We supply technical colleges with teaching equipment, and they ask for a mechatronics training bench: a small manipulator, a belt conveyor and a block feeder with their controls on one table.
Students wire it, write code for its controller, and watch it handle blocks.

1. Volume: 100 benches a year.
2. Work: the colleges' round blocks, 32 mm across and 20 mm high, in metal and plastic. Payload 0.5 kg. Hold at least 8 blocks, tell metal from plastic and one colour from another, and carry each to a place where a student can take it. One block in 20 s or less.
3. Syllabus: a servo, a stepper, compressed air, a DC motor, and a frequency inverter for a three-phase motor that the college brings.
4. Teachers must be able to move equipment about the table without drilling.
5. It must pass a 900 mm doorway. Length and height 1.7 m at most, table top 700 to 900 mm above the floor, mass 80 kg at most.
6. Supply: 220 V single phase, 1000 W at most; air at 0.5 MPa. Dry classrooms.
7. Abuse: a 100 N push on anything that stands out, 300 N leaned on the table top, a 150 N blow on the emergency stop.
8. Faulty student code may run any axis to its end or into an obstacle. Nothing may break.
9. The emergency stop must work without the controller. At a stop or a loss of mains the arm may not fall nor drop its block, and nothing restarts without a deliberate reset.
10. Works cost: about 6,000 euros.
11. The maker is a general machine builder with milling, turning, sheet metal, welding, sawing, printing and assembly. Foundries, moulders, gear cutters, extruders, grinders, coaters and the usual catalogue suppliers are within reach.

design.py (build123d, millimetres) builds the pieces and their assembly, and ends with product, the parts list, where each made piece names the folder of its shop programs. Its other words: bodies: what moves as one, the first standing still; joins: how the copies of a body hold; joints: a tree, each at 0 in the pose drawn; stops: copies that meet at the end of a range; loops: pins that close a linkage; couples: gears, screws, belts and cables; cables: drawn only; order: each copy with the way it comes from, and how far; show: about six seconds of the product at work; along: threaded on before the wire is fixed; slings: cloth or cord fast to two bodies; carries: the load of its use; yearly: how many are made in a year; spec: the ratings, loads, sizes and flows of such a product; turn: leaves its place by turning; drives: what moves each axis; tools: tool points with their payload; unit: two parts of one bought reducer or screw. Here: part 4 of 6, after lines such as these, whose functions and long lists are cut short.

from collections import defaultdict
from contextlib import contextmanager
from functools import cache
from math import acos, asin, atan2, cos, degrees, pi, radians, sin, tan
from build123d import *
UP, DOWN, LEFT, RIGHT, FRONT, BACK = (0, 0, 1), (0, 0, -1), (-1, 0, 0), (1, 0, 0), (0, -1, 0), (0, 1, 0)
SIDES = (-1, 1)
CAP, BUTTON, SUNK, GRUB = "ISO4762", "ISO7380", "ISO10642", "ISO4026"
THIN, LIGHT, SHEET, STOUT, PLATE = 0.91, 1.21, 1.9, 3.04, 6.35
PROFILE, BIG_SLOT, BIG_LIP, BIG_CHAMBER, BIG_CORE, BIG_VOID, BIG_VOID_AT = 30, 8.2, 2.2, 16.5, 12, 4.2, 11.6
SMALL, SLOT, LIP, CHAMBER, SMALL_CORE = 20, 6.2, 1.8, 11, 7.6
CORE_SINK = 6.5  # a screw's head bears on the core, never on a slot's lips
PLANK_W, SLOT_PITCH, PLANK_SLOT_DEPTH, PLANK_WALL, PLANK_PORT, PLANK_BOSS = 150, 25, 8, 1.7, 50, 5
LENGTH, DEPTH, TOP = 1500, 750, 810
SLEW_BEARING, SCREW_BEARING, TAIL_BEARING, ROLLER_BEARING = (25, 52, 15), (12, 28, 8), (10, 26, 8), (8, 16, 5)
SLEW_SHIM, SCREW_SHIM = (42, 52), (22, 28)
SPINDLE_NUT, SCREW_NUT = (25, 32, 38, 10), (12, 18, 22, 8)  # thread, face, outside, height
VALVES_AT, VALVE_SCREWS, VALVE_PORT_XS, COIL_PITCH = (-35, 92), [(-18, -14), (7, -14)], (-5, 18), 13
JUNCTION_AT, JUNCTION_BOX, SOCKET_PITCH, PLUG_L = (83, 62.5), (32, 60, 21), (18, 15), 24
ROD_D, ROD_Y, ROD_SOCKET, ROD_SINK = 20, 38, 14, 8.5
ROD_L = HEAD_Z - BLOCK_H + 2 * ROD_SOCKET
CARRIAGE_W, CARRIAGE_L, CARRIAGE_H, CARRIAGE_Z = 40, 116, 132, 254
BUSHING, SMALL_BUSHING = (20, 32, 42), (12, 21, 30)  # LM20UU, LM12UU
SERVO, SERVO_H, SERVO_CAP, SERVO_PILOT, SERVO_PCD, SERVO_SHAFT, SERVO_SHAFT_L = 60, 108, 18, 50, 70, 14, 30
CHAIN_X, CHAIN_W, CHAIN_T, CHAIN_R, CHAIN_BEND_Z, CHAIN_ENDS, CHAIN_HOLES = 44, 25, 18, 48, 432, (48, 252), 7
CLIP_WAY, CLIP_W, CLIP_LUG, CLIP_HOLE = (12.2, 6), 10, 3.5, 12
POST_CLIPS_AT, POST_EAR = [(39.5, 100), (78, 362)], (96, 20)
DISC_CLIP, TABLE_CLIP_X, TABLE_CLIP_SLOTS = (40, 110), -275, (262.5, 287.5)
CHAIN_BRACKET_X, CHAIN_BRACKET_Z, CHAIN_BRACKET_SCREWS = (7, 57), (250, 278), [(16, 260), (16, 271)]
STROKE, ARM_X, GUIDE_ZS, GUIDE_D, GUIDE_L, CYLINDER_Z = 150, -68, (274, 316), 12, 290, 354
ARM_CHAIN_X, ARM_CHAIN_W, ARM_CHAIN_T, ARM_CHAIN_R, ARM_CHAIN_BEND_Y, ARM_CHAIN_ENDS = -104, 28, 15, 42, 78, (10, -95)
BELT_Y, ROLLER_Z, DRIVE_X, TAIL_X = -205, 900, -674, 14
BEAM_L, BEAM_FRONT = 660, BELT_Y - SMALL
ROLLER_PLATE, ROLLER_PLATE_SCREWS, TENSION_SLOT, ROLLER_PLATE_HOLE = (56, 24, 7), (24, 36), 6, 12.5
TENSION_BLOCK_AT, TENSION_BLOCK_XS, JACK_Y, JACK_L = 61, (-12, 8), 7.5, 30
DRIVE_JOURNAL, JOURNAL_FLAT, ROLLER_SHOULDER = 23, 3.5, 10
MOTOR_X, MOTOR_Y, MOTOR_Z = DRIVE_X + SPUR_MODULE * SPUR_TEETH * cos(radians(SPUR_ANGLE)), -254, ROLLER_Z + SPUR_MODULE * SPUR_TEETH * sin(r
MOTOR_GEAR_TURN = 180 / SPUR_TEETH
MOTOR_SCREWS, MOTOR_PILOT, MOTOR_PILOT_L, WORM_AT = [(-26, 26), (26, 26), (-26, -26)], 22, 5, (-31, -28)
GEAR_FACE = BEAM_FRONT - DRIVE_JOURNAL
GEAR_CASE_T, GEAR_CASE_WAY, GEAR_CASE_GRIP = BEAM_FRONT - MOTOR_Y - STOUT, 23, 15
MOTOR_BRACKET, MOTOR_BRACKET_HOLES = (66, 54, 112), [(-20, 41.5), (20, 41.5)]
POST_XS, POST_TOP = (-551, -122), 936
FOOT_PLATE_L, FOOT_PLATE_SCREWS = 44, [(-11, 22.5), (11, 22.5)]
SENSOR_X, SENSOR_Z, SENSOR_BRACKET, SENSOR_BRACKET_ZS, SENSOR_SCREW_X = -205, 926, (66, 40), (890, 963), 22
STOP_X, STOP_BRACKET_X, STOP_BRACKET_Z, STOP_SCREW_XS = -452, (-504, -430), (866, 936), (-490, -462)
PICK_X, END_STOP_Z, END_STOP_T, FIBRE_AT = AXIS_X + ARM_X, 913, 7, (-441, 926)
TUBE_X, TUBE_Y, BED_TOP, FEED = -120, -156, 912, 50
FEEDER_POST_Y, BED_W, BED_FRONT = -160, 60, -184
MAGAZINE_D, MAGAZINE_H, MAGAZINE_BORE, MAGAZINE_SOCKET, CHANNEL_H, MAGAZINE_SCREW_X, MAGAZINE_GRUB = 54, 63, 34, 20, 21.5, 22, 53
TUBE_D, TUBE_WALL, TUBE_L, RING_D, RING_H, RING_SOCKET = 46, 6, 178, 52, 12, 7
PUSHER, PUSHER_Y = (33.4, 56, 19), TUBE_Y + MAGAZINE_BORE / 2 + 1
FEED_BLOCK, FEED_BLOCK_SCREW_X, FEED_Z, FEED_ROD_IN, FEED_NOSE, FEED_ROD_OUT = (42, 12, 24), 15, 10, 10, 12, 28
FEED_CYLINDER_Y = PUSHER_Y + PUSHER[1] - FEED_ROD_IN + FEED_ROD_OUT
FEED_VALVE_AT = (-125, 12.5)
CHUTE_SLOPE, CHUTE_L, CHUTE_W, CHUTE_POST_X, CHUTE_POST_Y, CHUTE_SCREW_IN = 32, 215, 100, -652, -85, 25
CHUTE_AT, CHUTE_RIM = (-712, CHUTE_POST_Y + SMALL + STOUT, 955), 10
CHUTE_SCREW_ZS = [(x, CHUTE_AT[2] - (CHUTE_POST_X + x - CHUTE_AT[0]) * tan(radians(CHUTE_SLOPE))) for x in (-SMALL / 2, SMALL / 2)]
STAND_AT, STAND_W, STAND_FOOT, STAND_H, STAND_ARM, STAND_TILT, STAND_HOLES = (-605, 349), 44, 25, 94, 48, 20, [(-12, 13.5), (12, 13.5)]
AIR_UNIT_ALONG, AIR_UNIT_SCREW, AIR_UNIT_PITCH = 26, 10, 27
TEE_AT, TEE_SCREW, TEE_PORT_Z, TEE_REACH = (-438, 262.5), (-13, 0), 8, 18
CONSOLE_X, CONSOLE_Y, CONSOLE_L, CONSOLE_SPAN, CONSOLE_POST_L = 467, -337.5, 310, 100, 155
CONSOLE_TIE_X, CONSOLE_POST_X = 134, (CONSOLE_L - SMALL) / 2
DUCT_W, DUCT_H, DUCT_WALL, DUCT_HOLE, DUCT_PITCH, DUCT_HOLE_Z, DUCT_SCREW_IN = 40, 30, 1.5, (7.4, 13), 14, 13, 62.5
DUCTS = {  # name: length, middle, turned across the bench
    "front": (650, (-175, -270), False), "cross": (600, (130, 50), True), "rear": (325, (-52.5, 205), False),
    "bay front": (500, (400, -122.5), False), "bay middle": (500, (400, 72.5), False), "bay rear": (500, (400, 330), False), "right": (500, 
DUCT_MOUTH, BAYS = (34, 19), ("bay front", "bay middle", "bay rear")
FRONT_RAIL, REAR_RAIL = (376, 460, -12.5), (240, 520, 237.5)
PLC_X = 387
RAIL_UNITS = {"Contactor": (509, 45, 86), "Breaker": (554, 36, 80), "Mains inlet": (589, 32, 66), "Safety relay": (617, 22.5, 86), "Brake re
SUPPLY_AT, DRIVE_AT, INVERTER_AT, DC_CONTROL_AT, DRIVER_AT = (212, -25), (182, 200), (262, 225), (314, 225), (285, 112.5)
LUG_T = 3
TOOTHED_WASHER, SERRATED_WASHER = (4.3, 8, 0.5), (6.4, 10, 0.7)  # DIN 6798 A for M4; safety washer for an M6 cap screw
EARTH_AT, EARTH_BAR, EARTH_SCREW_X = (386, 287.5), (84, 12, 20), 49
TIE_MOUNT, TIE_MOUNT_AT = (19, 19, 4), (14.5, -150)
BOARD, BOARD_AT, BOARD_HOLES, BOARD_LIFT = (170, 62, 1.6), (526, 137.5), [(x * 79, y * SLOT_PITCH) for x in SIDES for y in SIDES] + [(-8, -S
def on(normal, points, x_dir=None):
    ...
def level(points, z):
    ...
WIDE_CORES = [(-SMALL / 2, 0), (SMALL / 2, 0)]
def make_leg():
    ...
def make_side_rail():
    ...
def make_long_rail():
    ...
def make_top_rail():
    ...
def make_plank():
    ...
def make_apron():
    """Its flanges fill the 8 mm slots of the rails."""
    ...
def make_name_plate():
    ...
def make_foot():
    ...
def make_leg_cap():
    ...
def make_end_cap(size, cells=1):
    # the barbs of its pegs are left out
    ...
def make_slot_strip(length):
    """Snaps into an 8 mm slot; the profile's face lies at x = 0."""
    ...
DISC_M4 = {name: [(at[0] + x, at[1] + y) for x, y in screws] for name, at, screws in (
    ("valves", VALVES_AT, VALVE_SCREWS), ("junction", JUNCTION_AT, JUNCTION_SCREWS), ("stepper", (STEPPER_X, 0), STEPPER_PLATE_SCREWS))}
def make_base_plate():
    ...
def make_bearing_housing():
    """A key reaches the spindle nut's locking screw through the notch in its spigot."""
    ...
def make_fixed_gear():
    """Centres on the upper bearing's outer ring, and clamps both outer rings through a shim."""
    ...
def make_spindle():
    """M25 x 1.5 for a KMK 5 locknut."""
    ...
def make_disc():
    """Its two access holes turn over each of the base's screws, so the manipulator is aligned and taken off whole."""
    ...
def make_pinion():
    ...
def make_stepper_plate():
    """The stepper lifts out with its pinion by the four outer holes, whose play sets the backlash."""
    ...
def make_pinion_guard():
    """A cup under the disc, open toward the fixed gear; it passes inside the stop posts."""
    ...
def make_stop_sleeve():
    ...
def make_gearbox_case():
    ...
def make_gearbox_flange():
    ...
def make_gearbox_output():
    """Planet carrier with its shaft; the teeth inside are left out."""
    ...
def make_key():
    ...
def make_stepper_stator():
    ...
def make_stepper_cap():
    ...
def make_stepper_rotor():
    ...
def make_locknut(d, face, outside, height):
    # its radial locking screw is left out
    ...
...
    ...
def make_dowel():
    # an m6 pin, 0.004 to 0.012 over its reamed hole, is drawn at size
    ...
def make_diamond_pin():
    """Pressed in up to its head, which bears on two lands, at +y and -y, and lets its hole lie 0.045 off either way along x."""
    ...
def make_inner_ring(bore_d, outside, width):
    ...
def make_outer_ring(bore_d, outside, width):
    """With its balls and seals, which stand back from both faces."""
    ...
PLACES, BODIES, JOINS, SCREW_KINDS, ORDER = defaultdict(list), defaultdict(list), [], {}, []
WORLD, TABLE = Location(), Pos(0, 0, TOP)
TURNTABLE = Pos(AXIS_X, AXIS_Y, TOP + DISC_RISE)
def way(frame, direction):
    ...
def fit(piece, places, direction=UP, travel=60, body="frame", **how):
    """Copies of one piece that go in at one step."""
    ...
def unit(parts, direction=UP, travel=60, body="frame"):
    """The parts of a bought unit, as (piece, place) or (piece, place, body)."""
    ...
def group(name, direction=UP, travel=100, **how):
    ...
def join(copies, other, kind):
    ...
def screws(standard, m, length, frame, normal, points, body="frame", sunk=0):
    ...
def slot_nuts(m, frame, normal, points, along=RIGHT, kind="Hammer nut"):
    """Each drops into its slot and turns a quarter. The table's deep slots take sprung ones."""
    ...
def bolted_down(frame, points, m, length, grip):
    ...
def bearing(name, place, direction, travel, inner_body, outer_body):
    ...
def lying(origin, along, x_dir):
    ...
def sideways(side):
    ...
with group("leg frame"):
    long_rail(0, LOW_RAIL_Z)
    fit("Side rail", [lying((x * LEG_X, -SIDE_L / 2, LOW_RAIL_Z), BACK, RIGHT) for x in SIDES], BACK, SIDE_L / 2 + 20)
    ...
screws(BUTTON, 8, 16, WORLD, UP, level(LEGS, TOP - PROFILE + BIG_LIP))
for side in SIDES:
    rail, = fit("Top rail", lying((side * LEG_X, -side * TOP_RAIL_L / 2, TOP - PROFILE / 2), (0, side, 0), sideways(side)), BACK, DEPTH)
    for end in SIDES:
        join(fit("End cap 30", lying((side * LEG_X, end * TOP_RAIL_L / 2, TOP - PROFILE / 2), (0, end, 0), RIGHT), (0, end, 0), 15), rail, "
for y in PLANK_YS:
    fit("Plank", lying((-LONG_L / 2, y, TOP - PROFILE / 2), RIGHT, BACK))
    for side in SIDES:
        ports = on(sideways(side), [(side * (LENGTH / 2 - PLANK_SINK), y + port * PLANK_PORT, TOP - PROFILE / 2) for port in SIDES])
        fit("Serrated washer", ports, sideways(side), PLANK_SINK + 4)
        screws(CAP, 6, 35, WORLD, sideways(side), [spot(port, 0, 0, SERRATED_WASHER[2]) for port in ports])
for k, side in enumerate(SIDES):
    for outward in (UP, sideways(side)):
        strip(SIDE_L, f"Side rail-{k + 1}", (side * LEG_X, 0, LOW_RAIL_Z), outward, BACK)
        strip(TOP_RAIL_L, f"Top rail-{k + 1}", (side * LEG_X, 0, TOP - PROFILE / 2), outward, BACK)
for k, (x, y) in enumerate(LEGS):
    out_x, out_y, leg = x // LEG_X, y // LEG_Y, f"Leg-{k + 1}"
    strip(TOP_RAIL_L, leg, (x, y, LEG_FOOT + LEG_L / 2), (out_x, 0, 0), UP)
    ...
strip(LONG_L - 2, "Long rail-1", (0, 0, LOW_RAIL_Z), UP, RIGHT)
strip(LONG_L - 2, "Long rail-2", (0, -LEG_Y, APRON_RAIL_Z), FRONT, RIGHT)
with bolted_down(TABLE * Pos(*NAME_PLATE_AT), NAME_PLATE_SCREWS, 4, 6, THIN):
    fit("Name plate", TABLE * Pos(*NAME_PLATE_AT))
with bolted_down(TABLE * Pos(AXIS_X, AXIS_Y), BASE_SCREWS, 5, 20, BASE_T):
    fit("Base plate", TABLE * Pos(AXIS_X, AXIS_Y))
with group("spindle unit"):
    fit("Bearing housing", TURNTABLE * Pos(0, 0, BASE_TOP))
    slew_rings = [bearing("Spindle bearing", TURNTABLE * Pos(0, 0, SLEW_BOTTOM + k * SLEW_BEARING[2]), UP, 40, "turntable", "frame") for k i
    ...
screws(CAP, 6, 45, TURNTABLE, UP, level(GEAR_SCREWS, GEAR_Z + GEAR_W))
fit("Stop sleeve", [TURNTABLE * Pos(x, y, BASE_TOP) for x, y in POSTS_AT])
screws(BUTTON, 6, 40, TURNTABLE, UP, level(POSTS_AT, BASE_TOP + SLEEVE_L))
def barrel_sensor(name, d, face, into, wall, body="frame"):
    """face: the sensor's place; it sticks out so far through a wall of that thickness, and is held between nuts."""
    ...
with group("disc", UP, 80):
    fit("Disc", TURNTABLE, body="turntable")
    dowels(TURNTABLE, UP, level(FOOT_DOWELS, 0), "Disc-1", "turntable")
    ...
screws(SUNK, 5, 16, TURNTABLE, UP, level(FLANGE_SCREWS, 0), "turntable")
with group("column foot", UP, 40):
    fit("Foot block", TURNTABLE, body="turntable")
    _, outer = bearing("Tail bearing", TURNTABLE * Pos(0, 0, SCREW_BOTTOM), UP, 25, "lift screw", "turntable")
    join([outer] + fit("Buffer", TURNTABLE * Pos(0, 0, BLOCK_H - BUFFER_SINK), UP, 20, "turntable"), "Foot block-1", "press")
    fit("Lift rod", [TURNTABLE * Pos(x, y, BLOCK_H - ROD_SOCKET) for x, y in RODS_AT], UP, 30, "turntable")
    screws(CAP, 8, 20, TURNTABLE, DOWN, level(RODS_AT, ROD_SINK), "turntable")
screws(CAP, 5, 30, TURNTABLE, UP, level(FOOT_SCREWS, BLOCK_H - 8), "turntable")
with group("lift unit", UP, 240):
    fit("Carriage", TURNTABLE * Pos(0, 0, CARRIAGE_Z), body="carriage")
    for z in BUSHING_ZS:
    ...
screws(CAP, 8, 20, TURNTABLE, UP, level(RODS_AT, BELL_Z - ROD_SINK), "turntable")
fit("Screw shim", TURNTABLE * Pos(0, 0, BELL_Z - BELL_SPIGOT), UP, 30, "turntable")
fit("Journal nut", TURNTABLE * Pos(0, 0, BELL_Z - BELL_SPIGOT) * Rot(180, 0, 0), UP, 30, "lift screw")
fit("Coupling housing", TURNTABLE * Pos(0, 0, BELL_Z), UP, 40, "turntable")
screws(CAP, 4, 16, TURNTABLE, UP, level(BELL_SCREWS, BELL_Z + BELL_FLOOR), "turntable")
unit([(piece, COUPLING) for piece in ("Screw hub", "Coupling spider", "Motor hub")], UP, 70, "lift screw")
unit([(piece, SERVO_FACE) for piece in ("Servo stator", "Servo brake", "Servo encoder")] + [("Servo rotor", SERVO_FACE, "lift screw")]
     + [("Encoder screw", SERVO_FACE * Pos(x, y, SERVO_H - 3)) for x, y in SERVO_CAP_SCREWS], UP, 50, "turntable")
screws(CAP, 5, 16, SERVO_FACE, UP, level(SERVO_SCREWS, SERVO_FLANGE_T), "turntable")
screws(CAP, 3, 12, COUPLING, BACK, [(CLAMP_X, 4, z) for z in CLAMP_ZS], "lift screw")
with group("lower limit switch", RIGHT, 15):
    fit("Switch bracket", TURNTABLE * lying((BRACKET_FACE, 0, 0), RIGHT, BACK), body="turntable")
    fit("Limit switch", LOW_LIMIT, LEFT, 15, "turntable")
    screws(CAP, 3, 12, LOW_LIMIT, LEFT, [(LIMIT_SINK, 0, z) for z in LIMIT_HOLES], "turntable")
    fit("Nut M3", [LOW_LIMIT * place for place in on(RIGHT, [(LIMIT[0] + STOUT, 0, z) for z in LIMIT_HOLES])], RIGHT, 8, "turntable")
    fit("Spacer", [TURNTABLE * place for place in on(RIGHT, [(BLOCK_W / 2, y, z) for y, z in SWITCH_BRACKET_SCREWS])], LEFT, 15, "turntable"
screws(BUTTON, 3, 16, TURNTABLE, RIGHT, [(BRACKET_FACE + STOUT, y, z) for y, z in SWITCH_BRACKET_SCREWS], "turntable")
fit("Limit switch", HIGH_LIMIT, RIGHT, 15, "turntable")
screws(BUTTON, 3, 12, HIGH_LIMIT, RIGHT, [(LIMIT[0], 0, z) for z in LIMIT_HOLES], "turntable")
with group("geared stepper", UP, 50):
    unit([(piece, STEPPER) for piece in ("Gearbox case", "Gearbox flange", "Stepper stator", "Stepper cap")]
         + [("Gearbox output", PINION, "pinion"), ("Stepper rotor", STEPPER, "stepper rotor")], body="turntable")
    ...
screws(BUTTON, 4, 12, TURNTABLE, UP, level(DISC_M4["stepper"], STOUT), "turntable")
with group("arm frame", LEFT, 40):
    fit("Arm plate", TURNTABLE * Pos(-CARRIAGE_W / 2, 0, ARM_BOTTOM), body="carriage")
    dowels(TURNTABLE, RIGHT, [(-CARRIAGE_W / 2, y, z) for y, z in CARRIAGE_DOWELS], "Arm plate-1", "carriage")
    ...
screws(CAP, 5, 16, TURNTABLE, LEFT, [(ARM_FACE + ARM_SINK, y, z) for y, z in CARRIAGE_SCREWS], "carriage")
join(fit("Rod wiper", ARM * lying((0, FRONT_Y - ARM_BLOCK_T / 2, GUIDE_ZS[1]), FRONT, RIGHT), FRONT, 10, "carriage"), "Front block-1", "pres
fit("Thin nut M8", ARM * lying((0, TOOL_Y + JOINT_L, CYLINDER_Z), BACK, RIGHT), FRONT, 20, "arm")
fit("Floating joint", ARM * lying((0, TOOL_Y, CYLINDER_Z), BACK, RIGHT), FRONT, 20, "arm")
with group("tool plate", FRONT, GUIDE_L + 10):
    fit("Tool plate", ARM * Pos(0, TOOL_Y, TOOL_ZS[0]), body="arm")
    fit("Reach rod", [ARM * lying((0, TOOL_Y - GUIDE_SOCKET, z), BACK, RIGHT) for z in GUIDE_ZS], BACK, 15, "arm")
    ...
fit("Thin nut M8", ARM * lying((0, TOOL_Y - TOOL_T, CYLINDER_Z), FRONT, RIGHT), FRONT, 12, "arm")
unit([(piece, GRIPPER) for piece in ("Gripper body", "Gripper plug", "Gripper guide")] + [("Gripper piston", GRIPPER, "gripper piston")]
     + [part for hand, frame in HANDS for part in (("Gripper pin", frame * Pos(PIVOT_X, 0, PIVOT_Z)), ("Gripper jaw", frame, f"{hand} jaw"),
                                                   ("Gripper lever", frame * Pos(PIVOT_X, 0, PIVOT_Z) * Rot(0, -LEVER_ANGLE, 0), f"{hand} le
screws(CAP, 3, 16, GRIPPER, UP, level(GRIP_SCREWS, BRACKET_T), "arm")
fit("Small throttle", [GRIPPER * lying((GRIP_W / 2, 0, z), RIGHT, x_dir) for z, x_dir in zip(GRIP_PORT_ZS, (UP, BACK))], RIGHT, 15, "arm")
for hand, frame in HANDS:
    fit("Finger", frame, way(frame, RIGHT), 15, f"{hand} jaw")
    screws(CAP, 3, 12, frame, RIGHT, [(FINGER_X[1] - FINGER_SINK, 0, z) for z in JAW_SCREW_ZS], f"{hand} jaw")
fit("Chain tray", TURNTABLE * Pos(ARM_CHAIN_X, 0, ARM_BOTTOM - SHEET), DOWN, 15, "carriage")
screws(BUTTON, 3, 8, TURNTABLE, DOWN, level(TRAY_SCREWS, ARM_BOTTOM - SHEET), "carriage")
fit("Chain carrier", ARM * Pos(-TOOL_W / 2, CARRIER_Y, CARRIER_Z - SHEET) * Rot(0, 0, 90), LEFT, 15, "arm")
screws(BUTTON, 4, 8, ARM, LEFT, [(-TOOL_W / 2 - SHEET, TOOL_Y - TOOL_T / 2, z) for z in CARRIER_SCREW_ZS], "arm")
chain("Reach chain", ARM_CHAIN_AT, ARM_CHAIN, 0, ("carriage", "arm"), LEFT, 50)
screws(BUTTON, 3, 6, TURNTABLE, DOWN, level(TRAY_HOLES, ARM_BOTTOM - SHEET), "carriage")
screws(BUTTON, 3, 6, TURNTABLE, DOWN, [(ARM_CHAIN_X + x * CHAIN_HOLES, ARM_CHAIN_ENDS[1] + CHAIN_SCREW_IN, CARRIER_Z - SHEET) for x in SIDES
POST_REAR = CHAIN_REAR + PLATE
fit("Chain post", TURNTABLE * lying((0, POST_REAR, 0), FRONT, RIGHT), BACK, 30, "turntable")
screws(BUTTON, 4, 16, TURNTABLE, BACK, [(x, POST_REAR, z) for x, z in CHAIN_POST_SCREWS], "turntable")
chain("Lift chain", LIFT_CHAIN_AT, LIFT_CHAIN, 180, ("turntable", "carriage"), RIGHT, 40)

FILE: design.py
screws(BUTTON, 3, 10, TURNTABLE, BACK, [(x, POST_REAR, z) for x, z in CHAIN_FOOT_SCREWS], "turntable")
fit("Chain bracket", TURNTABLE * lying((sum(CHAIN_BRACKET_X) / 2, -CARRIAGE_L / 2, CHAIN_BRACKET_Z[0]), FRONT, RIGHT), FRONT, 15, "carriage")
screws(BUTTON, 3, 8, TURNTABLE, FRONT, [(x, -CARRIAGE_L / 2 - SHEET, z) for x, z in CHAIN_BRACKET_SCREWS], "carriage")
screws(BUTTON, 3, 6, TURNTABLE, FRONT, [(x, -CARRIAGE_L / 2 - SHEET, z) for x, z in CHAIN_BRACKET_HOLES], "carriage")
POST_CLIPS = [TURNTABLE * lying((x, POST_REAR, z), BACK, RIGHT) for x, z in POST_CLIPS_AT]
DISC_CLIP_AT = TURNTABLE * Pos(*DISC_CLIP) * Rot(0, 0, -90)
for place in (*POST_CLIPS, DISC_CLIP_AT):
    fit("Cable clip", place, way(place, UP), 15, "turntable")
    screws(BUTTON, 3, 8 if place in POST_CLIPS else 10, place, UP, [(CLIP_HOLE, 0, CLIP_LUG)], "turntable")
TABLE_CLIPS = [TABLE * Pos(TABLE_CLIP_X, y - CLIP_HOLE) * Rot(0, 0, 90) for y in TABLE_CLIP_SLOTS]
for place in TABLE_CLIPS:
    with bolted_down(place, [(CLIP_HOLE, 0)], 3, 10, CLIP_LUG):
        fit("Cable clip", place, UP, 15)
VALVES, JUNCTION = TURNTABLE * Pos(*VALVES_AT), TURNTABLE * Pos(*JUNCTION_AT)
VALVE_COILS = [VALVES * Pos(x, 6, 40) for x in COIL_XS]
unit([("Valve block", VALVES)] + [("Valve coil", place) for place in VALVE_COILS], UP, 30, "turntable")
screws(CAP, 4, 20, TURNTABLE, UP, level(DISC_M4["valves"], 14), "turntable")
fit("Junction box", JUNCTION, UP, 30, "turntable")
screws(CAP, 4, 30, TURNTABLE, UP, level(DISC_M4["junction"], JUNCTION_BOX[2]), "turntable")
SOCKETS = {"lower limit": 0, "home": 1, "upper limit": 2, "arm out": 4, "gripper valve": 5, "arm in": 6, "reach valve": 7}
PLUGS = {name: JUNCTION * Pos(*JUNCTION_PORTS[socket], JUNCTION_BOX[2]) for name, socket in SOCKETS.items()}
fit("Sensor plug", list(PLUGS.values()), UP, 10, "turntable")


# Posts, conveyor, feeder and chute
def stand_post(piece, x, y, capped):
    frame = TABLE * Pos(x, y)
    with bolted_down(frame, FOOT_PLATE_SCREWS, 5, 12, PLATE):
        with group(f"{piece.lower()} at {x}", UP, 30):
            copy, = fit(piece, frame * Pos(0, 0, PLATE))
            fit("Foot plate", frame, DOWN, 15)
            screws(SUNK, 5, 16, frame, DOWN, level(WIDE_CORES, 0))
    if capped:
        join(fit("End cap 20 x 40", Pos(x, y, POST_TOP), UP, 15), copy, "press")


for x in POST_XS:
    stand_post("Conveyor post", x, BEAM_FRONT - SMALL / 2, True)
stand_post("Feeder post", TUBE_X, FEEDER_POST_Y, False)
stand_post("Chute post", CHUTE_POST_X, CHUTE_POST_Y, False)
MOTOR, MOTOR_FOOT = Pos(MOTOR_X, MOTOR_Y, MOTOR_Z), Pos(MOTOR_X, MOTOR_Y, TOP)
with bolted_down(MOTOR_FOOT, MOTOR_BRACKET_HOLES, 5, 10, STOUT):
    fit("Motor bracket", MOTOR_FOOT)
BEAM_MIDDLE = (DRIVE_X + TAIL_X) / 2
ROLLER_GEAR = lying((DRIVE_X, GEAR_FACE, ROLLER_Z), BACK, LEFT)


def roller_plate(x, side):
    """With its tension block, on the beam's rear or front face."""
    normal = (0, side, 0)
    place, thickness = lying((x, BELT_Y + side * SMALL, ROLLER_Z), normal, RIGHT if x < BEAM_MIDDLE else LEFT), ROLLER_PLATE[2]
    slot_nuts(4, place, UP, [(at, 0, 0) for at in ROLLER_PLATE_SCREWS])
    fit("Roller plate", place, normal, 20)
    screws(BUTTON, 4, 12, place, UP, [(at, 0, thickness) for at in ROLLER_PLATE_SCREWS])
    slot_nuts(5, place, UP, [(TENSION_BLOCK_AT, 0, 0)])
    fit("Tension block", place * Pos(TENSION_BLOCK_AT, 0), normal, 20)
    screws(BUTTON, 5, 12, place, UP, [(TENSION_BLOCK_AT, 0, thickness)])
    screws(CAP, 3, JACK_L, place, RIGHT, [(ROLLER_PLATE[0] - ROLLER_PLATE[1] / 2 + JACK_L, JACK_Y, thickness / 2)])


with group("conveyor", UP, 80):
    fit("Conveyor beam", lying((BEAM_MIDDLE - BEAM_L / 2, BELT_Y, ROLLER_Z), RIGHT, BACK))
    for x, roller in ((DRIVE_X, "Drive roller"), (TAIL_X, "Tail roller")):
        roller_plate(x, 1)
        with group(roller.lower(), FRONT, 60):
            copy, = fit(roller, lying((x, BELT_Y, ROLLER_Z), FRONT, RIGHT), body=roller.lower())
            for side in SIDES:
                inner, _ = bearing("Roller bearing", lying((x, BELT_Y + side * SMALL, ROLLER_Z), (0, side, 0), RIGHT), (0, side, 0), 30, roller.lower(), "frame")
                join([inner], copy, "press")
    fit("Belt", Pos(BEAM_MIDDLE, BELT_Y, ROLLER_Z), FRONT, 70)
    roller_plate(TAIL_X, -1)
    slot_nuts(4, MOTOR, FRONT, [(x, STOUT + GEAR_CASE_T, z) for x, z in GEAR_CASE_SCREWS])
    fit("Gear case", MOTOR * Pos(0, STOUT, 0), FRONT, 30)
    screws(CAP, 4, 20, MOTOR, FRONT, [(x, STOUT + GEAR_CASE_T - GEAR_CASE_GRIP, z) for x, z in GEAR_CASE_SCREWS], sunk=GEAR_CASE_T - GEAR_CASE_GRIP)
    fit("Conveyor gear", ROLLER_GEAR, FRONT, 25, "drive roller")
    screws(GRUB, 3, 4, ROLLER_GEAR, BACK, [(0, JOURNAL_FLAT + 4, SPUR_GRUB)], "drive roller", sunk=10)
    POST_SCREWS = [(x + dx, ROLLER_Z) for x in POST_XS for dx, _ in WIDE_CORES]
    slot_nuts(5, WORLD, FRONT, [(x, BEAM_FRONT, z) for x, z in POST_SCREWS])
screws(CAP, 5, 18, WORLD, FRONT, [(x, BEAM_FRONT - SMALL + CORE_SINK, z) for x, z in POST_SCREWS], sunk=CORE_SINK)
MOTOR_GEAR = lying((MOTOR_X, GEAR_FACE, MOTOR_Z), BACK, LEFT) * Rot(0, 0, MOTOR_GEAR_TURN)
with group("gearmotor", FRONT, 40):
    unit([(piece, MOTOR) for piece in ("Worm flange", "Worm case", "Worm plug", "Motor can")]
         + [("Motor front shield", MOTOR * lying((MOTOR_XS[1], *WORM_AT), LEFT, UP)), ("Motor rear shield", MOTOR * lying((MOTOR_XS[2], *WORM_AT), RIGHT, UP)),
            ("Worm wheel", MOTOR * Rot(0, MOTOR_GEAR_TURN, 0), "worm wheel"), ("Armature", MOTOR, "armature")])
    fit("Conveyor gear", MOTOR_GEAR, BACK, 25, "worm wheel")
    screws(GRUB, 3, 4, MOTOR_GEAR, BACK, [(0, JOURNAL_FLAT + 4, SPUR_GRUB)], "worm wheel")
screws(CAP, 5, 20, MOTOR, FRONT, [(x, -7, z) for x, z in MOTOR_SCREWS])
SIDE_SENSOR = lying((SENSOR_X, BEAM_FRONT + SENSORS[18][3], SENSOR_Z), FRONT, RIGHT)
TOP_SENSOR = Pos(SENSOR_X, BELT_Y, SENSOR_BRACKET_ZS[1] - STOUT - 5)
FIBRE_HEAD = lying((FIBRE_AT[0], BEAM_FRONT + 3, FIBRE_AT[1]), FRONT, RIGHT)
slot_nuts(4, WORLD, FRONT, [(x, BEAM_FRONT, ROLLER_Z) for x in (SENSOR_X - SENSOR_SCREW_X, SENSOR_X + SENSOR_SCREW_X, *STOP_SCREW_XS)])
with group("sensor bracket", FRONT, 15):
    fit("Sensor bracket", Pos(SENSOR_X, BEAM_FRONT, SENSOR_BRACKET_ZS[0]))
    barrel_sensor("Metal sensor", 18, SIDE_SENSOR, SENSORS[18][3], STOUT)
    barrel_sensor("Colour sensor", 18, TOP_SENSOR, 5, STOUT)
with group("stop bracket", UP, 60):
    fit("Stop bracket", lying((STOP_X, BEAM_FRONT, ROLLER_Z), FRONT, RIGHT))
    barrel_sensor("Fibre head", 6, FIBRE_HEAD, 3, STOUT)
    fit("End stop", Pos(PICK_X, BELT_Y, END_STOP_Z), BACK, 15)
    screws(BUTTON, 3, 10, WORLD, FRONT, [(x, BEAM_FRONT - STOUT, z) for x, z in END_STOP_SCREWS])
screws(BUTTON, 4, 8, WORLD, FRONT, [(x, BEAM_FRONT - STOUT, ROLLER_Z) for x in (SENSOR_X - SENSOR_SCREW_X, SENSOR_X + SENSOR_SCREW_X, *STOP_SCREW_XS)])

FEEDER, FEED_VALVE = Pos(TUBE_X, TUBE_Y, BED_TOP), TABLE * Pos(*FEED_VALVE_AT)
FEED_CYLINDER = lying((TUBE_X, FEED_CYLINDER_Y, BED_TOP + FEED_Z), BACK, LEFT)
FEED_COILS = [FEED_VALVE * Pos(side * COIL_PITCH / 2, 0, 22) for side in SIDES]
with bolted_down(FEED_VALVE, FEED_VALVE_SCREWS, 4, 8, LUG_T):
    unit([("Feed valve", FEED_VALVE)] + [("Feed valve coil", place) for place in FEED_COILS])
join(fit("Tie mount", TABLE * Pos(*TIE_MOUNT_AT), UP, 10), "Plank-2", "glue")
with group("magazine", UP, 40):
    fit("Feeder bed", FEEDER * Pos(0, 0, -PLATE))
    fit("Magazine base", FEEDER)
    screws(SUNK, 4, 16, FEEDER, DOWN, level(MAGAZINE_SCREWS, -PLATE))
screws(SUNK, 5, 16, FEEDER, UP, level(BED_SCREWS, 0))
with group("pusher", BACK, 40):
    fit("Cylinder block", Pos(TUBE_X, FEED_CYLINDER_Y - FEED_BLOCK[1] / 2, BED_TOP))
    unit([("Feed cylinder", FEED_CYLINDER), ("Feed piston", FEED_CYLINDER, "pusher")], BACK, 40)
    fit("Nut M4", lying((TUBE_X, PUSHER_Y + PUSHER[1], BED_TOP + FEED_Z), BACK, RIGHT), FRONT, 20, "pusher")
    fit("Pusher", Pos(TUBE_X, PUSHER_Y, BED_TOP + 0.1), FRONT, 20, "pusher")
    fit("Small throttle", [FEED_CYLINDER * lying((0, 8.5, z), BACK, RIGHT) for z in FEED_PORTS], UP, 15)
join(fit("Feed reed switch", FEED_CYLINDER * Pos(0, 0, FEED_REED), UP, 20), "Feed cylinder-1", "snap")
screws(CAP, 4, 30, FEEDER, UP, level(FEED_BLOCK_SCREWS, FEED_BLOCK[2]))
fit("Magazine tube", FEEDER * Pos(0, 0, SOCKET_Z), UP, 40)
screws(GRUB, 4, 4, FEEDER, BACK, [(0, TUBE_D / 2 + 4, MAGAZINE_GRUB)])
join(fit("Magazine ring", FEEDER * Pos(0, 0, SOCKET_Z + TUBE_L - RING_SOCKET), UP, 20), "Magazine tube-1", "glue")

CHUTE = Pos(*CHUTE_AT) * Rot(0, CHUTE_SLOPE, 0)
CHUTE_TRAY = CHUTE * Pos(0, (CHUTE_W - SMALL) / 2, SMALL / 2) * Rot(0, 0, -90)
with group("chute", BACK, 20):
    fit("Chute tray", CHUTE_TRAY)
    for k, y in enumerate((0, CHUTE_W - SMALL)):
        with group(f"chute rail {k + 1}", way(CHUTE, DOWN), 20):
            rail, = fit("Chute rail", CHUTE * lying((0, y, 0), RIGHT, BACK))
            join(fit("End cap 20", CHUTE * lying((0, y, 0), LEFT, BACK), way(CHUTE, LEFT), 15), rail, "press")
            slot_nuts(4, CHUTE, UP, [(x, y, SMALL / 2) for x in CHUTE_STATIONS])
    screws(SUNK, 4, 8, CHUTE_TRAY, UP, level(CHUTE_SCREWS, STOUT))
    slot_nuts(5, WORLD, FRONT, [(CHUTE_POST_X + x, CHUTE_AT[1] - SMALL / 2, z) for x, z in CHUTE_SCREW_ZS], way(CHUTE, RIGHT))
    for side, face in zip(SIDES, (-SMALL / 2, CHUTE_W - SMALL / 2)):
        slot_nuts(4, CHUTE, (0, side, 0), [(x, face, 0) for x in CHUTE_STATIONS])
        fit("Chute side", CHUTE * lying((0, face + STOUT * (side > 0), 0), FRONT, RIGHT), (0, side, 0), 15)
        screws(BUTTON, 4, 8, CHUTE, (0, side, 0), [(x, face + side * STOUT, 0) for x in CHUTE_STATIONS])
screws(CAP, 5, 22, WORLD, FRONT, [(CHUTE_POST_X + x, CHUTE_POST_Y - SMALL / 2 + CORE_SINK, z) for x, z in CHUTE_SCREW_ZS], sunk=CORE_SINK)

# Air unit
STAND = TABLE * Pos(*STAND_AT)
AIR_UNIT = STAND * STAND_SEAT
HAND_VALVE = AIR_UNIT * Pos(AIR_UNIT_PITCH + 20, 0, 20)
with bolted_down(STAND, STAND_HOLES, 5, 10, STOUT):
    fit("Air stand", STAND)
unit([("Air unit", AIR_UNIT), ("Gauge dial", AIR_UNIT * Pos(-AIR_UNIT_PITCH, 0, 61)), ("Hand valve", HAND_VALVE)]
     + [(piece, AIR_UNIT * lying((side * AIR_UNIT_PITCH, -17, 20), FRONT, RIGHT)) for side in SIDES for piece in ("Bowl ring", "Bowl")], way(AIR_UNIT, UP), 30)
screws(CAP, 4, 35, AIR_UNIT, UP, [(0, side * AIR_UNIT_SCREW, 28) for side in SIDES])
fit("Nut M4", [AIR_UNIT * place for place in on(DOWN, [(0, side * AIR_UNIT_SCREW, -STOUT) for side in SIDES])], way(AIR_UNIT, DOWN), 8)
TEE = TABLE * Pos(*TEE_AT)
with bolted_down(TEE, [TEE_SCREW], 4, 8, LUG_T):
    fit("Tube tee", TEE, UP, 30)

# Ducts and controls
DUCT_AT = {name: TABLE * Pos(*middle) * Rot(0, 0, 90 * across) for name, (_, middle, across) in DUCTS.items()}
DUCT_COPIES = {}
for name, (length, (x, y), across) in DUCTS.items():
    to_slot = 0 if across else (y // SLOT_PITCH + 0.5) * SLOT_PITCH - y
    with bolted_down(DUCT_AT[name], [(side * (length / 2 - DUCT_SCREW_IN), to_slot) for side in SIDES], 4, 8, DUCT_WALL):
        DUCT_COPIES[name], = fit("Bay duct" if name in BAYS else f"{name.title()} duct", DUCT_AT[name], UP, 20)
SUPPLY_PLACE, DRIVE_PLACE, INVERTER_PLACE, DC_PLACE = (TABLE * Pos(*at) for at in (SUPPLY_AT, DRIVE_AT, INVERTER_AT, DC_CONTROL_AT))
DRIVER_PLACE = TABLE * Pos(*DRIVER_AT) * Rot(0, 0, 90)
for place, sizes, parts in (
        (SUPPLY_PLACE, SUPPLY, [("Power supply", WORLD), ("Supply terminals", Pos(27, -SUPPLY[1] / 2 - 6, LUG_T))]),
        (DRIVE_PLACE, SERVO_DRIVE, [("Servo drive", WORLD), *[("Drive plug", Rot(0, 0, turn) * Pos(x, -SERVO_DRIVE[1] / 2 - 5, z)) for turn, x, z in DRIVE_PLUGS], ("Drive terminals", Pos(7, -SERVO_DRIVE[1] / 2 - 6, 48) * Rot(0, 90, 0))]),
        (INVERTER_PLACE, INVERTER, [("Inverter", WORLD), *[(piece, Pos(x, 7 - INVERTER[1] / 2, INVERTER[2] - 18)) for piece, x in (("Inverter terminals", 20), ("Inverter mains terminals", -6))]]),
        (DC_PLACE, DC_CONTROL, [("DC controller", WORLD), ("Controller terminals", Rot(0, 0, 180) * Pos(0, -DC_CONTROL[1] / 2 - 3, 6))]),
        (DRIVER_PLACE, DRIVER, [("Stepper driver", WORLD), ("Driver terminals", Pos(0, -DRIVER[1] / 2 - 3, 6)),
                                *[(piece, Pos(0, y, DRIVER[2]) * Rot(0, 0, -90)) for piece, y in (("Driver signal terminals", 24), ("Driver plug", -15))]])):
    with bolted_down(place, [(0, side * sizes[3] / 2) for side in SIDES], 4, 8, LUG_T):
        unit([(piece, place * at) for piece, at in parts], UP, 200)
ON_RAIL = {piece: TABLE * Pos(x, FRONT_RAIL[2]) for piece, (x, *_) in {"PLC": (PLC_X,), **RAIL_UNITS}.items()} | {"Terminal row": TABLE * Pos(*REAR_RAIL[1:])}
for (length, x, y), pieces in ((FRONT_RAIL, ("PLC", *RAIL_UNITS)), (REAR_RAIL, ("Terminal row",))):
    with bolted_down(TABLE * Pos(x, y), [(side * (length / 2 - 7), 0) for side in SIDES], 4, 6, 1):
        with group(f"rail {length}", UP, 100):
            rail, = fit(f"Mounting rail {length}", TABLE * Pos(x, y))
            for piece in pieces:
                strips = [("PLC terminals", ON_RAIL[piece] * Rot(0, 0, turn) * Pos(0, -39, 46)) for turn in (0, 180)] * (piece == "PLC")
                join(unit([(piece, ON_RAIL[piece]), *strips], UP, 15)[:1], rail, "snap")
EARTH = TABLE * Pos(*EARTH_AT)
with bolted_down(EARTH, EARTH_SCREWS, 4, 10, LUG_T + TOOTHED_WASHER[2]):
    fit("Earth bar", EARTH, UP, 25)
    fit("Toothed washer", [EARTH * Pos(x, y, LUG_T) for x, y in EARTH_SCREWS], UP, 20)
BOARD_PLACE = TABLE * Pos(*BOARD_AT)
with bolted_down(BOARD_PLACE, BOARD_HOLES, 4, 16, BOARD_LIFT + BOARD[2]):
    fit("Spacer", [BOARD_PLACE * Pos(x, y) for x, y in BOARD_HOLES])
    fit("Sensor board", BOARD_PLACE * Pos(0, 0, BOARD_LIFT))
for name, (length, _, _) in DUCTS.items():
    join(fit(f"Duct lid {length}", DUCT_AT[name], UP, 15), DUCT_COPIES[name], "snap")

# Console
CONSOLE = Pos(CONSOLE_X, CONSOLE_Y, TOP + SMALL / 2)
PANEL = CONSOLE * Pos(0, 0, SMALL / 2)
BUTTONS = {piece: PANEL * PANEL_FACE * Pos(x, 0) for piece, x in zip(("Green button", "Red button", "Yellow button", "Blue button", "Mushroom"), BUTTON_XS)}
slot_nuts(5, TABLE, UP, [(CONSOLE_X + side * CONSOLE_POST_X, CONSOLE_Y, 0) for side in SIDES], kind="Slot nut")
with group("console frame", UP, 40):
    fit("Console tie", [CONSOLE * lying((side * CONSOLE_TIE_X, SMALL / 2, 0), BACK, RIGHT) for side in SIDES])
    for y, outward, sunk in ((0, FRONT, UP), (CONSOLE_SPAN, BACK, DOWN)):
        rail, = fit("Console rail", CONSOLE * lying((-CONSOLE_L / 2, y, 0), RIGHT, sunk), outward, 20)
        screws(CAP, 5, 25, CONSOLE, outward, [(side * CONSOLE_TIE_X, y + outward[1] * (SMALL / 2 - CORE_SINK), 0) for side in SIDES])
        for side in SIDES:
            join(fit("End cap 20", CONSOLE * lying((side * CONSOLE_L / 2, y, 0), sideways(side), BACK), sideways(side), 15), rail, "press")
    fit("Console post", [PANEL * Pos(side * CONSOLE_POST_X, CONSOLE_SPAN) for side in SIDES])
    screws(CAP, 5, 25, CONSOLE, DOWN, [(side * CONSOLE_POST_X, CONSOLE_SPAN, CORE_SINK - SMALL / 2) for side in SIDES])
screws(CAP, 5, 20, CONSOLE, UP, [(side * CONSOLE_POST_X, 0, SMALL / 2 - CORE_SINK) for side in SIDES])
BUTTON_PAIRS = {}
with group("console panel", UP, 60):
    fit("Console panel", PANEL)
    for piece, place in BUTTONS.items():
        unit([("Legend holder", place), ("Legend card", place)], way(place, UP), 15)
        BUTTON_PAIRS[piece] = unit([(piece, place, piece.lower()), ("Button bezel", place)], way(place, UP), 25)
        fit("Contact block", place, way(place, DOWN), 25)
screws(BUTTON, 5, 12, PANEL, UP, [(side * CONSOLE_POST_X, CONSOLE_SPAN, CONSOLE_POST_L + SHEET) for side in SIDES])

if __name__ == "__main__":
    assembly = Compound(children=[
        *[place * make_long_rail() for place in PLACES["Long rail"]],  # Long rail
        *[place * make_screw(BUTTON, 8, 20) for place in PLACES["Button screw M8x20"]],  # Button screw M8x20
        *[place * make_side_rail() for place in PLACES["Side rail"]],  # Side rail
        *[place * make_leg() for place in PLACES["Leg"]],  # Leg
        *[place * make_apron() for place in PLACES["Apron"]],  # Apron
        *[place * make_leg_cap() for place in PLACES["Leg cap"]],  # Leg cap
        *[place * make_foot() for place in PLACES["Foot"]],  # Foot
        *[place * make_nut(8, 13, 6.8) for place in PLACES["Nut M8"]],  # Nut M8
        *[place * make_screw(BUTTON, 8, 16) for place in PLACES["Button screw M8x16"]],  # Button screw M8x16
        *[place * make_top_rail() for place in PLACES["Top rail"]],  # Top rail
        *[place * make_end_cap(PROFILE) for place in PLACES["End cap 30"]],  # End cap 30
        *[place * make_plank() for place in PLACES["Plank"]],  # Plank
        *[place * make_toothed_washer(*SERRATED_WASHER) for place in PLACES["Serrated washer"]],  # Serrated washer
        *[place * make_screw(CAP, 6, 35) for place in PLACES["Cap screw M6x35"]],  # Cap screw M6x35
        *[place * make_slot_strip(650) for place in PLACES["Slot strip 650"]],  # Slot strip 650
        *[place * make_slot_strip(510) for place in PLACES["Slot strip 510"]],  # Slot strip 510
        *[place * make_slot_strip(744) for place in PLACES["Slot strip 744"]],  # Slot strip 744
        *[place * make_slot_strip(195) for place in PLACES["Slot strip 195"]],  # Slot strip 195
        *[place * make_slot_strip(1438) for place in PLACES["Slot strip 1438"]],  # Slot strip 1438
        *[place * make_slot_nut(4, sprung=True) for place in PLACES["Slot nut M4"]],  # Slot nut M4
        *[place * make_name_plate() for place in PLACES["Name plate"]],  # Name plate
        *[place * make_screw(BUTTON, 4, 6) for place in PLACES["Button screw M4x6"]],  # Button screw M4x6
        *[place * make_slot_nut(5, sprung=True) for place in PLACES["Slot nut M5"]],  # Slot nut M5
        *[place * make_base_plate() for place in PLACES["Base plate"]],  # Base plate
        *[place * make_screw(BUTTON, 5, 20) for place in PLACES["Button screw M5x20"]],  # Button screw M5x20
        *[place * make_bearing_housing() for place in PLACES["Bearing housing"]],  # Bearing housing
        *[place * make_inner_ring(*SLEW_BEARING) for place in PLACES["Spindle bearing inner ring"]],  # Spindle bearing inner ring
        *[place * make_outer_ring(*SLEW_BEARING) for place in PLACES["Spindle bearing outer ring"]],  # Spindle bearing outer ring
        *[place * make_shim(*SLEW_SHIM) for place in PLACES["Spindle shim"]],  # Spindle shim
        *[place * make_fixed_gear() for place in PLACES["Fixed gear"]],  # Fixed gear
        *[place * make_spindle() for place in PLACES["Spindle"]],  # Spindle
        *[place * make_locknut(*SPINDLE_NUT) for place in PLACES["Spindle nut"]],  # Spindle nut
        *[place * make_screw(CAP, 6, 45) for place in PLACES["Cap screw M6x45"]],  # Cap screw M6x45
        *[place * make_stop_sleeve() for place in PLACES["Stop sleeve"]],  # Stop sleeve
        *[place * make_screw(BUTTON, 6, 40) for place in PLACES["Button screw M6x40"]],  # Button screw M6x40
        *[place * make_dowel() for place in PLACES["Dowel"]],  # Dowel
        *[place * make_diamond_pin() for place in PLACES["Diamond pin"]],  # Diamond pin
        *[place * make_disc() for place in PLACES["Disc"]],  # Disc
        *[place * make_pinion_guard() for place in PLACES["Pinion guard"]],  # Pinion guard
        *[place * make_screw(SUNK, 4, 20) for place in PLACES["Countersunk screw M4x20"]],  # Countersunk screw M4x20
        *[place * make_barrel_sensor(12) for place in PLACES["Home sensor"]],  # Home sensor
        *[place * make_sensor_nut(12) for place in PLACES["Sensor nut M12"]],  # Sensor nut M12
        *[place * make_screw(SUNK, 5, 16) for place in PLACES["Countersunk screw M5x16"]],  # Countersunk screw M5x16
        *[place * make_foot_block() for place in PLACES["Foot block"]],  # Foot block
        *[place * make_inner_ring(*TAIL_BEARING) for place in PLACES["Tail bearing inner ring"]],  # Tail bearing inner ring
        *[place * make_outer_ring(*TAIL_BEARING) for place in PLACES["Tail bearing outer ring"]],  # Tail bearing outer ring
        *[place * make_buffer() for place in PLACES["Buffer"]],  # Buffer
        *[place * make_guide_shaft(ROD_D, ROD_L, 8, True) for place in PLACES["Lift rod"]],  # Lift rod
        *[place * make_screw(CAP, 8, 20) for place in PLACES["Cap screw M8x20"]],  # Cap screw M8x20
        *[place * make_screw(CAP, 5, 30) for place in PLACES["Cap screw M5x30"]],  # Cap screw M5x30
        *[place * make_carriage() for place in PLACES["Carriage"]],  # Carriage
        *[place * make_bushing(*BUSHING) for place in PLACES["Lift bushing"]],  # Lift bushing
        *[place * make_ball_screw() for place in PLACES["Ball screw"]],  # Ball screw
        *[place * make_ball_nut() for place in PLACES["Ball nut"]],  # Ball nut
        *[place * make_screw(CAP, 5, 20) for place in PLACES["Cap screw M5x20"]],  # Cap screw M5x20
        *[place * make_head_block() for place in PLACES["Head block"]],  # Head block
        *[place * make_inner_ring(*SCREW_BEARING) for place in PLACES["Screw bearing inner ring"]],  # Screw bearing inner ring
        *[place * make_outer_ring(*SCREW_BEARING) for place in PLACES["Screw bearing outer ring"]],  # Screw bearing outer ring
        *[place * make_shim(*SCREW_SHIM) for place in PLACES["Screw shim"]],  # Screw shim
        *[place * make_locknut(*SCREW_NUT) for place in PLACES["Journal nut"]],  # Journal nut
        *[place * make_coupling_housing() for place in PLACES["Coupling housing"]],  # Coupling housing
        *[place * make_screw(CAP, 4, 16) for place in PLACES["Cap screw M4x16"]],  # Cap screw M4x16
        *[place * make_coupling_hub(10, False) for place in PLACES["Screw hub"]],  # Screw hub
        *[place * make_coupling_spider() for place in PLACES["Coupling spider"]],  # Coupling spider
        *[place * make_coupling_hub(SERVO_SHAFT, True) for place in PLACES["Motor hub"]],  # Motor hub
        *[place * make_servo_stator() for place in PLACES["Servo stator"]],  # Servo stator
        *[place * make_servo_brake() for place in PLACES["Servo brake"]],  # Servo brake
        *[place * make_servo_encoder() for place in PLACES["Servo encoder"]],  # Servo encoder
        *[place * make_servo_rotor() for place in PLACES["Servo rotor"]],  # Servo rotor
        *[place * make_screw(CAP, 3, 20) for place in PLACES["Encoder screw"]],  # Encoder screw
        *[place * make_screw(CAP, 5, 16) for place in PLACES["Cap screw M5x16"]],  # Cap screw M5x16
        *[place * make_screw(CAP, 3, 12) for place in PLACES["Cap screw M3x12"]],  # Cap screw M3x12
        *[place * make_switch_bracket() for place in PLACES["Switch bracket"]],  # Switch bracket
        *[place * make_limit_switch() for place in PLACES["Limit switch"]],  # Limit switch
        *[place * make_nut(3, 5.5, 2.4) for place in PLACES["Nut M3"]],  # Nut M3
        *[place * make_screw(BUTTON, 3, 16) for place in PLACES["Button screw M3x16"]],  # Button screw M3x16
        *[place * make_screw(BUTTON, 3, 12) for place in PLACES["Button screw M3x12"]],  # Button screw M3x12
        *[place * make_gearbox_case() for place in PLACES["Gearbox case"]],  # Gearbox case
        *[place * make_gearbox_flange() for place in PLACES["Gearbox flange"]],  # Gearbox flange
        *[place * make_stepper_stator() for place in PLACES["Stepper stator"]],  # Stepper stator
        *[place * make_stepper_cap() for place in PLACES["Stepper cap"]],  # Stepper cap
        *[place * make_gearbox_output() for place in PLACES["Gearbox output"]],  # Gearbox output
        *[place * make_stepper_rotor() for place in PLACES["Stepper rotor"]],  # Stepper rotor
        *[place * make_stepper_plate() for place in PLACES["Stepper plate"]],  # Stepper plate
        *[place * make_screw(SUNK, 4, 12) for place in PLACES["Countersunk screw M4x12"]],  # Countersunk screw M4x12
        *[place * make_key() for place in PLACES["Key"]],  # Key
        *[place * make_pinion() for place in PLACES["Pinion"]],  # Pinion
        *[place * make_screw(GRUB, 4, 5) for place in PLACES["Set screw M4x5"]],  # Set screw M4x5
        *[place * make_screw(BUTTON, 4, 12) for place in PLACES["Button screw M4x12"]],  # Button screw M4x12
        *[place * make_arm_plate() for place in PLACES["Arm plate"]],  # Arm plate
        *[place * make_front_block() for place in PLACES["Front block"]],  # Front block
        *[place * make_bushing(*SMALL_BUSHING) for place in PLACES["Reach bushing"]],  # Reach bushing
        *[place * make_mid_block() for place in PLACES["Mid block"]],  # Mid block
        *[place * make_screw(SUNK, 5, 20) for place in PLACES["Countersunk screw M5x20"]],  # Countersunk screw M5x20
        *[place * make_reach_cylinder() for place in PLACES["Reach cylinder"]],  # Reach cylinder
        *[place * make_reach_piston() for place in PLACES["Reach piston"]],  # Reach piston
        *[place * make_throttle(9.7, 14) for place in PLACES["Reach throttle"]],  # Reach throttle
        *[place * make_reed_switch(21.6) for place in PLACES["Reach reed switch"]],  # Reach reed switch
        *[place * make_nose_nut() for place in PLACES["Nose nut"]],  # Nose nut
        *[place * make_tail_block() for place in PLACES["Tail block"]],  # Tail block
        *[place * make_rod_wiper() for place in PLACES["Rod wiper"]],  # Rod wiper
        *[place * make_nut(8, 13, 4) for place in PLACES["Thin nut M8"]],  # Thin nut M8
        *[place * make_floating_joint() for place in PLACES["Floating joint"]],  # Floating joint
        *[place * make_tool_plate() for place in PLACES["Tool plate"]],  # Tool plate
        *[place * make_guide_shaft(GUIDE_D, GUIDE_L, 6, False) for place in PLACES["Reach rod"]],  # Reach rod
        *[place * make_screw(BUTTON, 6, 20) for place in PLACES["Button screw M6x20"]],  # Button screw M6x20
        *[place * make_gripper_bracket() for place in PLACES["Gripper bracket"]],  # Gripper bracket
        *[place * make_screw(CAP, 4, 20) for place in PLACES["Cap screw M4x20"]],  # Cap screw M4x20
        *[place * make_gripper_body() for place in PLACES["Gripper body"]],  # Gripper body
        *[place * make_gripper_plug() for place in PLACES["Gripper plug"]],  # Gripper plug
        *[place * make_gripper_guide() for place in PLACES["Gripper guide"]],  # Gripper guide
        *[place * make_gripper_piston() for place in PLACES["Gripper piston"]],  # Gripper piston
        *[place * make_gripper_pin() for place in PLACES["Gripper pin"]],  # Gripper pin
        *[place * make_gripper_jaw() for place in PLACES["Gripper jaw"]],  # Gripper jaw
        *[place * make_gripper_lever() for place in PLACES["Gripper lever"]],  # Gripper lever
        *[place * make_screw(CAP, 3, 16) for place in PLACES["Cap screw M3x16"]],  # Cap screw M3x16
        *[place * make_throttle(5, 10) for place in PLACES["Small throttle"]],  # Small throttle
        *[place * make_finger() for place in PLACES["Finger"]],  # Finger
        *[place * make_chain_tray() for place in PLACES["Chain tray"]],  # Chain tray
        *[place * make_screw(BUTTON, 3, 8) for place in PLACES["Button screw M3x8"]],  # Button screw M3x8
        *[place * make_chain_carrier() for place in PLACES["Chain carrier"]],  # Chain carrier
        *[place * make_screw(BUTTON, 4, 8) for place in PLACES["Button screw M4x8"]],  # Button screw M4x8
        *[place * make_chain(*ARM_CHAIN, closed=True) for place in PLACES["Reach chain"]],  # Reach chain
        *[place * make_chain_end(ARM_CHAIN_T, ARM_CHAIN_W) for place in PLACES["Reach chain end"]],  # Reach chain end
        *[place * make_screw(BUTTON, 3, 6) for place in PLACES["Button screw M3x6"]],  # Button screw M3x6
        *[place * make_chain_post() for place in PLACES["Chain post"]],  # Chain post
        *[place * make_screw(BUTTON, 4, 16) for place in PLACES["Button screw M4x16"]],  # Button screw M4x16
        *[place * make_chain(*LIFT_CHAIN) for place in PLACES["Lift chain"]],  # Lift chain
        *[place * make_chain_end(CHAIN_T, CHAIN_W) for place in PLACES["Lift chain end"]],  # Lift chain end
        *[place * make_screw(BUTTON, 3, 10) for place in PLACES["Button screw M3x10"]],  # Button screw M3x10
        *[place * make_chain_bracket() for place in PLACES["Chain bracket"]],  # Chain bracket
        *[place * make_cable_clip() for place in PLACES["Cable clip"]],  # Cable clip
        *[place * make_slot_nut(3, sprung=True) for place in PLACES["Slot nut M3"]],  # Slot nut M3
        *[place * make_valve_block() for place in PLACES["Valve block"]],  # Valve block
        *[place * make_valve_coil() for place in PLACES["Valve coil"]],  # Valve coil
        *[place * make_junction_box() for place in PLACES["Junction box"]],  # Junction box
        *[place * make_sensor_plug() for place in PLACES["Sensor plug"]],  # Sensor plug
        *[place * make_conveyor_post() for place in PLACES["Conveyor post"]],  # Conveyor post
        *[place * make_foot_plate() for place in PLACES["Foot plate"]],  # Foot plate
        *[place * make_screw(BUTTON, 5, 12) for place in PLACES["Button screw M5x12"]],  # Button screw M5x12
        *[place * make_end_cap(SMALL, 2) for place in PLACES["End cap 20 x 40"]],  # End cap 20 x 40
        *[place * make_feeder_post() for place in PLACES["Feeder post"]],  # Feeder post
        *[place * make_chute_post() for place in PLACES["Chute post"]],  # Chute post
        *[place * make_motor_bracket() for place in PLACES["Motor bracket"]],  # Motor bracket
        *[place * make_screw(BUTTON, 5, 10) for place in PLACES["Button screw M5x10"]],  # Button screw M5x10
        *[place * make_conveyor_beam() for place in PLACES["Conveyor beam"]],  # Conveyor beam
        *[place * make_slot_nut(4) for place in PLACES["Hammer nut M4"]],  # Hammer nut M4
        *[place * make_roller_plate() for place in PLACES["Roller plate"]],  # Roller plate
        *[place * make_slot_nut(5) for place in PLACES["Hammer nut M5"]],  # Hammer nut M5
        *[place * make_tension_block() for place in PLACES["Tension block"]],  # Tension block
        *[place * make_screw(CAP, 3, JACK_L) for place in PLACES["Cap screw M3x30"]],  # Cap screw M3x30
        *[place * make_inner_ring(*ROLLER_BEARING) for place in PLACES["Roller bearing inner ring"]],  # Roller bearing inner ring
        *[place * make_outer_ring(*ROLLER_BEARING) for place in PLACES["Roller bearing outer ring"]],  # Roller bearing outer ring
        *[place * make_drive_roller() for place in PLACES["Drive roller"]],  # Drive roller
        *[place * make_tail_roller() for place in PLACES["Tail roller"]],  # Tail roller
        *[place * make_belt() for place in PLACES["Belt"]],  # Belt

        *[place * make_conveyor_gear() for place in PLACES["Conveyor gear"]],  # Conveyor gear
        *[place * make_screw(GRUB, 3, 4) for place in PLACES["Set screw M3x4"]],  # Set screw M3x4
        *[place * make_gear_case() for place in PLACES["Gear case"]],  # Gear case
        *[place * make_screw(CAP, 5, 18) for place in PLACES["Cap screw M5x18"]],  # Cap screw M5x18
        *[place * make_screw(CAP, 5, 25) for place in PLACES["Cap screw M5x25"]],  # Cap screw M5x25
        *[place * make_worm_flange() for place in PLACES["Worm flange"]],  # Worm flange
        *[place * make_worm_case() for place in PLACES["Worm case"]],  # Worm case
        *[place * make_worm_plug() for place in PLACES["Worm plug"]],  # Worm plug
        *[place * make_motor_can() for place in PLACES["Motor can"]],  # Motor can
        *[place * make_motor_shield(MOTOR_XS[1] - MOTOR_XS[0]) for place in PLACES["Motor front shield"]],  # Motor front shield
        *[place * make_motor_shield(MOTOR_XS[3] - MOTOR_XS[2], MOTOR_BOLTS) for place in PLACES["Motor rear shield"]],  # Motor rear shield
        *[place * make_worm_wheel() for place in PLACES["Worm wheel"]],  # Worm wheel
        *[place * make_armature() for place in PLACES["Armature"]],  # Armature
        *[place * make_sensor_bracket() for place in PLACES["Sensor bracket"]],  # Sensor bracket
        *[place * make_barrel_sensor(18) for place in PLACES["Metal sensor"]],  # Metal sensor
        *[place * make_sensor_nut(18) for place in PLACES["Sensor nut M18"]],  # Sensor nut M18
        *[place * make_barrel_sensor(18) for place in PLACES["Colour sensor"]],  # Colour sensor
        *[place * make_stop_bracket() for place in PLACES["Stop bracket"]],  # Stop bracket
        *[place * make_barrel_sensor(6) for place in PLACES["Fibre head"]],  # Fibre head
        *[place * make_sensor_nut(6) for place in PLACES["Sensor nut M6"]],  # Sensor nut M6
        *[place * make_end_stop() for place in PLACES["End stop"]],  # End stop
        *[place * make_feed_valve() for place in PLACES["Feed valve"]],  # Feed valve
        *[place * make_valve_coil() for place in PLACES["Feed valve coil"]],  # Feed valve coil
        *[place * make_tie_mount() for place in PLACES["Tie mount"]],  # Tie mount
        *[place * make_feeder_bed() for place in PLACES["Feeder bed"]],  # Feeder bed
        *[place * make_magazine_base() for place in PLACES["Magazine base"]],  # Magazine base
        *[place * make_screw(SUNK, 4, 16) for place in PLACES["Countersunk screw M4x16"]],  # Countersunk screw M4x16
        *[place * make_cylinder_block() for place in PLACES["Cylinder block"]],  # Cylinder block
        *[place * make_feed_cylinder() for place in PLACES["Feed cylinder"]],  # Feed cylinder
        *[place * make_feed_piston() for place in PLACES["Feed piston"]],  # Feed piston
        *[place * make_nut(4, 7, 3.2) for place in PLACES["Nut M4"]],  # Nut M4
        *[place * make_pusher() for place in PLACES["Pusher"]],  # Pusher
        *[place * make_reed_switch(12) for place in PLACES["Feed reed switch"]],  # Feed reed switch
        *[place * make_screw(CAP, 4, 30) for place in PLACES["Cap screw M4x30"]],  # Cap screw M4x30
        *[place * make_magazine_tube() for place in PLACES["Magazine tube"]],  # Magazine tube
        *[place * make_screw(GRUB, 4, 4) for place in PLACES["Set screw M4x4"]],  # Set screw M4x4
        *[place * make_magazine_ring() for place in PLACES["Magazine ring"]],  # Magazine ring
        *[place * make_chute_tray() for place in PLACES["Chute tray"]],  # Chute tray
        *[place * make_chute_rail() for place in PLACES["Chute rail"]],  # Chute rail
        *[place * make_end_cap(SMALL) for place in PLACES["End cap 20"]],  # End cap 20
        *[place * make_screw(SUNK, 4, 8) for place in PLACES["Countersunk screw M4x8"]],  # Countersunk screw M4x8
        *[place * make_chute_side() for place in PLACES["Chute side"]],  # Chute side
        *[place * make_screw(CAP, 5, 22) for place in PLACES["Cap screw M5x22"]],  # Cap screw M5x22
        *[place * make_air_stand() for place in PLACES["Air stand"]],  # Air stand
        *[place * make_air_unit() for place in PLACES["Air unit"]],  # Air unit
        *[place * make_gauge_dial() for place in PLACES["Gauge dial"]],  # Gauge dial
        *[place * make_hand_valve() for place in PLACES["Hand valve"]],  # Hand valve
        *[place * make_bowl_ring() for place in PLACES["Bowl ring"]],  # Bowl ring
        *[place * make_bowl() for place in PLACES["Bowl"]],  # Bowl
        *[place * make_screw(CAP, 4, 35) for place in PLACES["Cap screw M4x35"]],  # Cap screw M4x35
        *[place * make_tube_tee() for place in PLACES["Tube tee"]],  # Tube tee
        *[place * make_duct("front") for place in PLACES["Front duct"]],  # Front duct
        *[place * make_duct("cross") for place in PLACES["Cross duct"]],  # Cross duct
        *[place * make_duct("rear") for place in PLACES["Rear duct"]],  # Rear duct
        *[place * make_duct("bay front") for place in PLACES["Bay duct"]],  # Bay duct
        *[place * make_duct("right") for place in PLACES["Right duct"]],  # Right duct
        *[place * make_power_supply() for place in PLACES["Power supply"]],  # Power supply
        *[place * make_terminal_strip(5, 8, 12, 16) for place in PLACES["Supply terminals"]],  # Supply terminals
        *[place * make_servo_drive() for place in PLACES["Servo drive"]],  # Servo drive
        *[place * make_drive_plug() for place in PLACES["Drive plug"]],  # Drive plug
        *[place * make_terminal_strip(7, 10, 12, 15) for place in PLACES["Drive terminals"]],  # Drive terminals
        *[place * make_inverter() for place in PLACES["Inverter"]],  # Inverter
        *[place * make_terminal_strip(4, 6, 14, 18) for place in PLACES["Inverter terminals"]],  # Inverter terminals
        *[place * make_terminal_strip(3, 6, 14, 12) for place in PLACES["Inverter mains terminals"]],  # Inverter mains terminals
        *[place * make_finned_unit(*DC_CONTROL) for place in PLACES["DC controller"]],  # DC controller
        *[place * make_terminal_strip(5, 5, 6, 14) for place in PLACES["Controller terminals"]],  # Controller terminals
        *[place * make_finned_unit(*DRIVER) for place in PLACES["Stepper driver"]],  # Stepper driver
        *[place * make_terminal_strip(5, 5, 6, 14) for place in PLACES["Driver terminals"]],  # Driver terminals
        *[place * make_terminal_strip(6, 5, 10, 8) for place in PLACES["Driver signal terminals"]],  # Driver signal terminals
        *[place * make_terminal_strip(4, 4, 10, 20) for place in PLACES["Driver plug"]],  # Driver plug
        *[place * make_mounting_rail(376) for place in PLACES["Mounting rail 376"]],  # Mounting rail 376
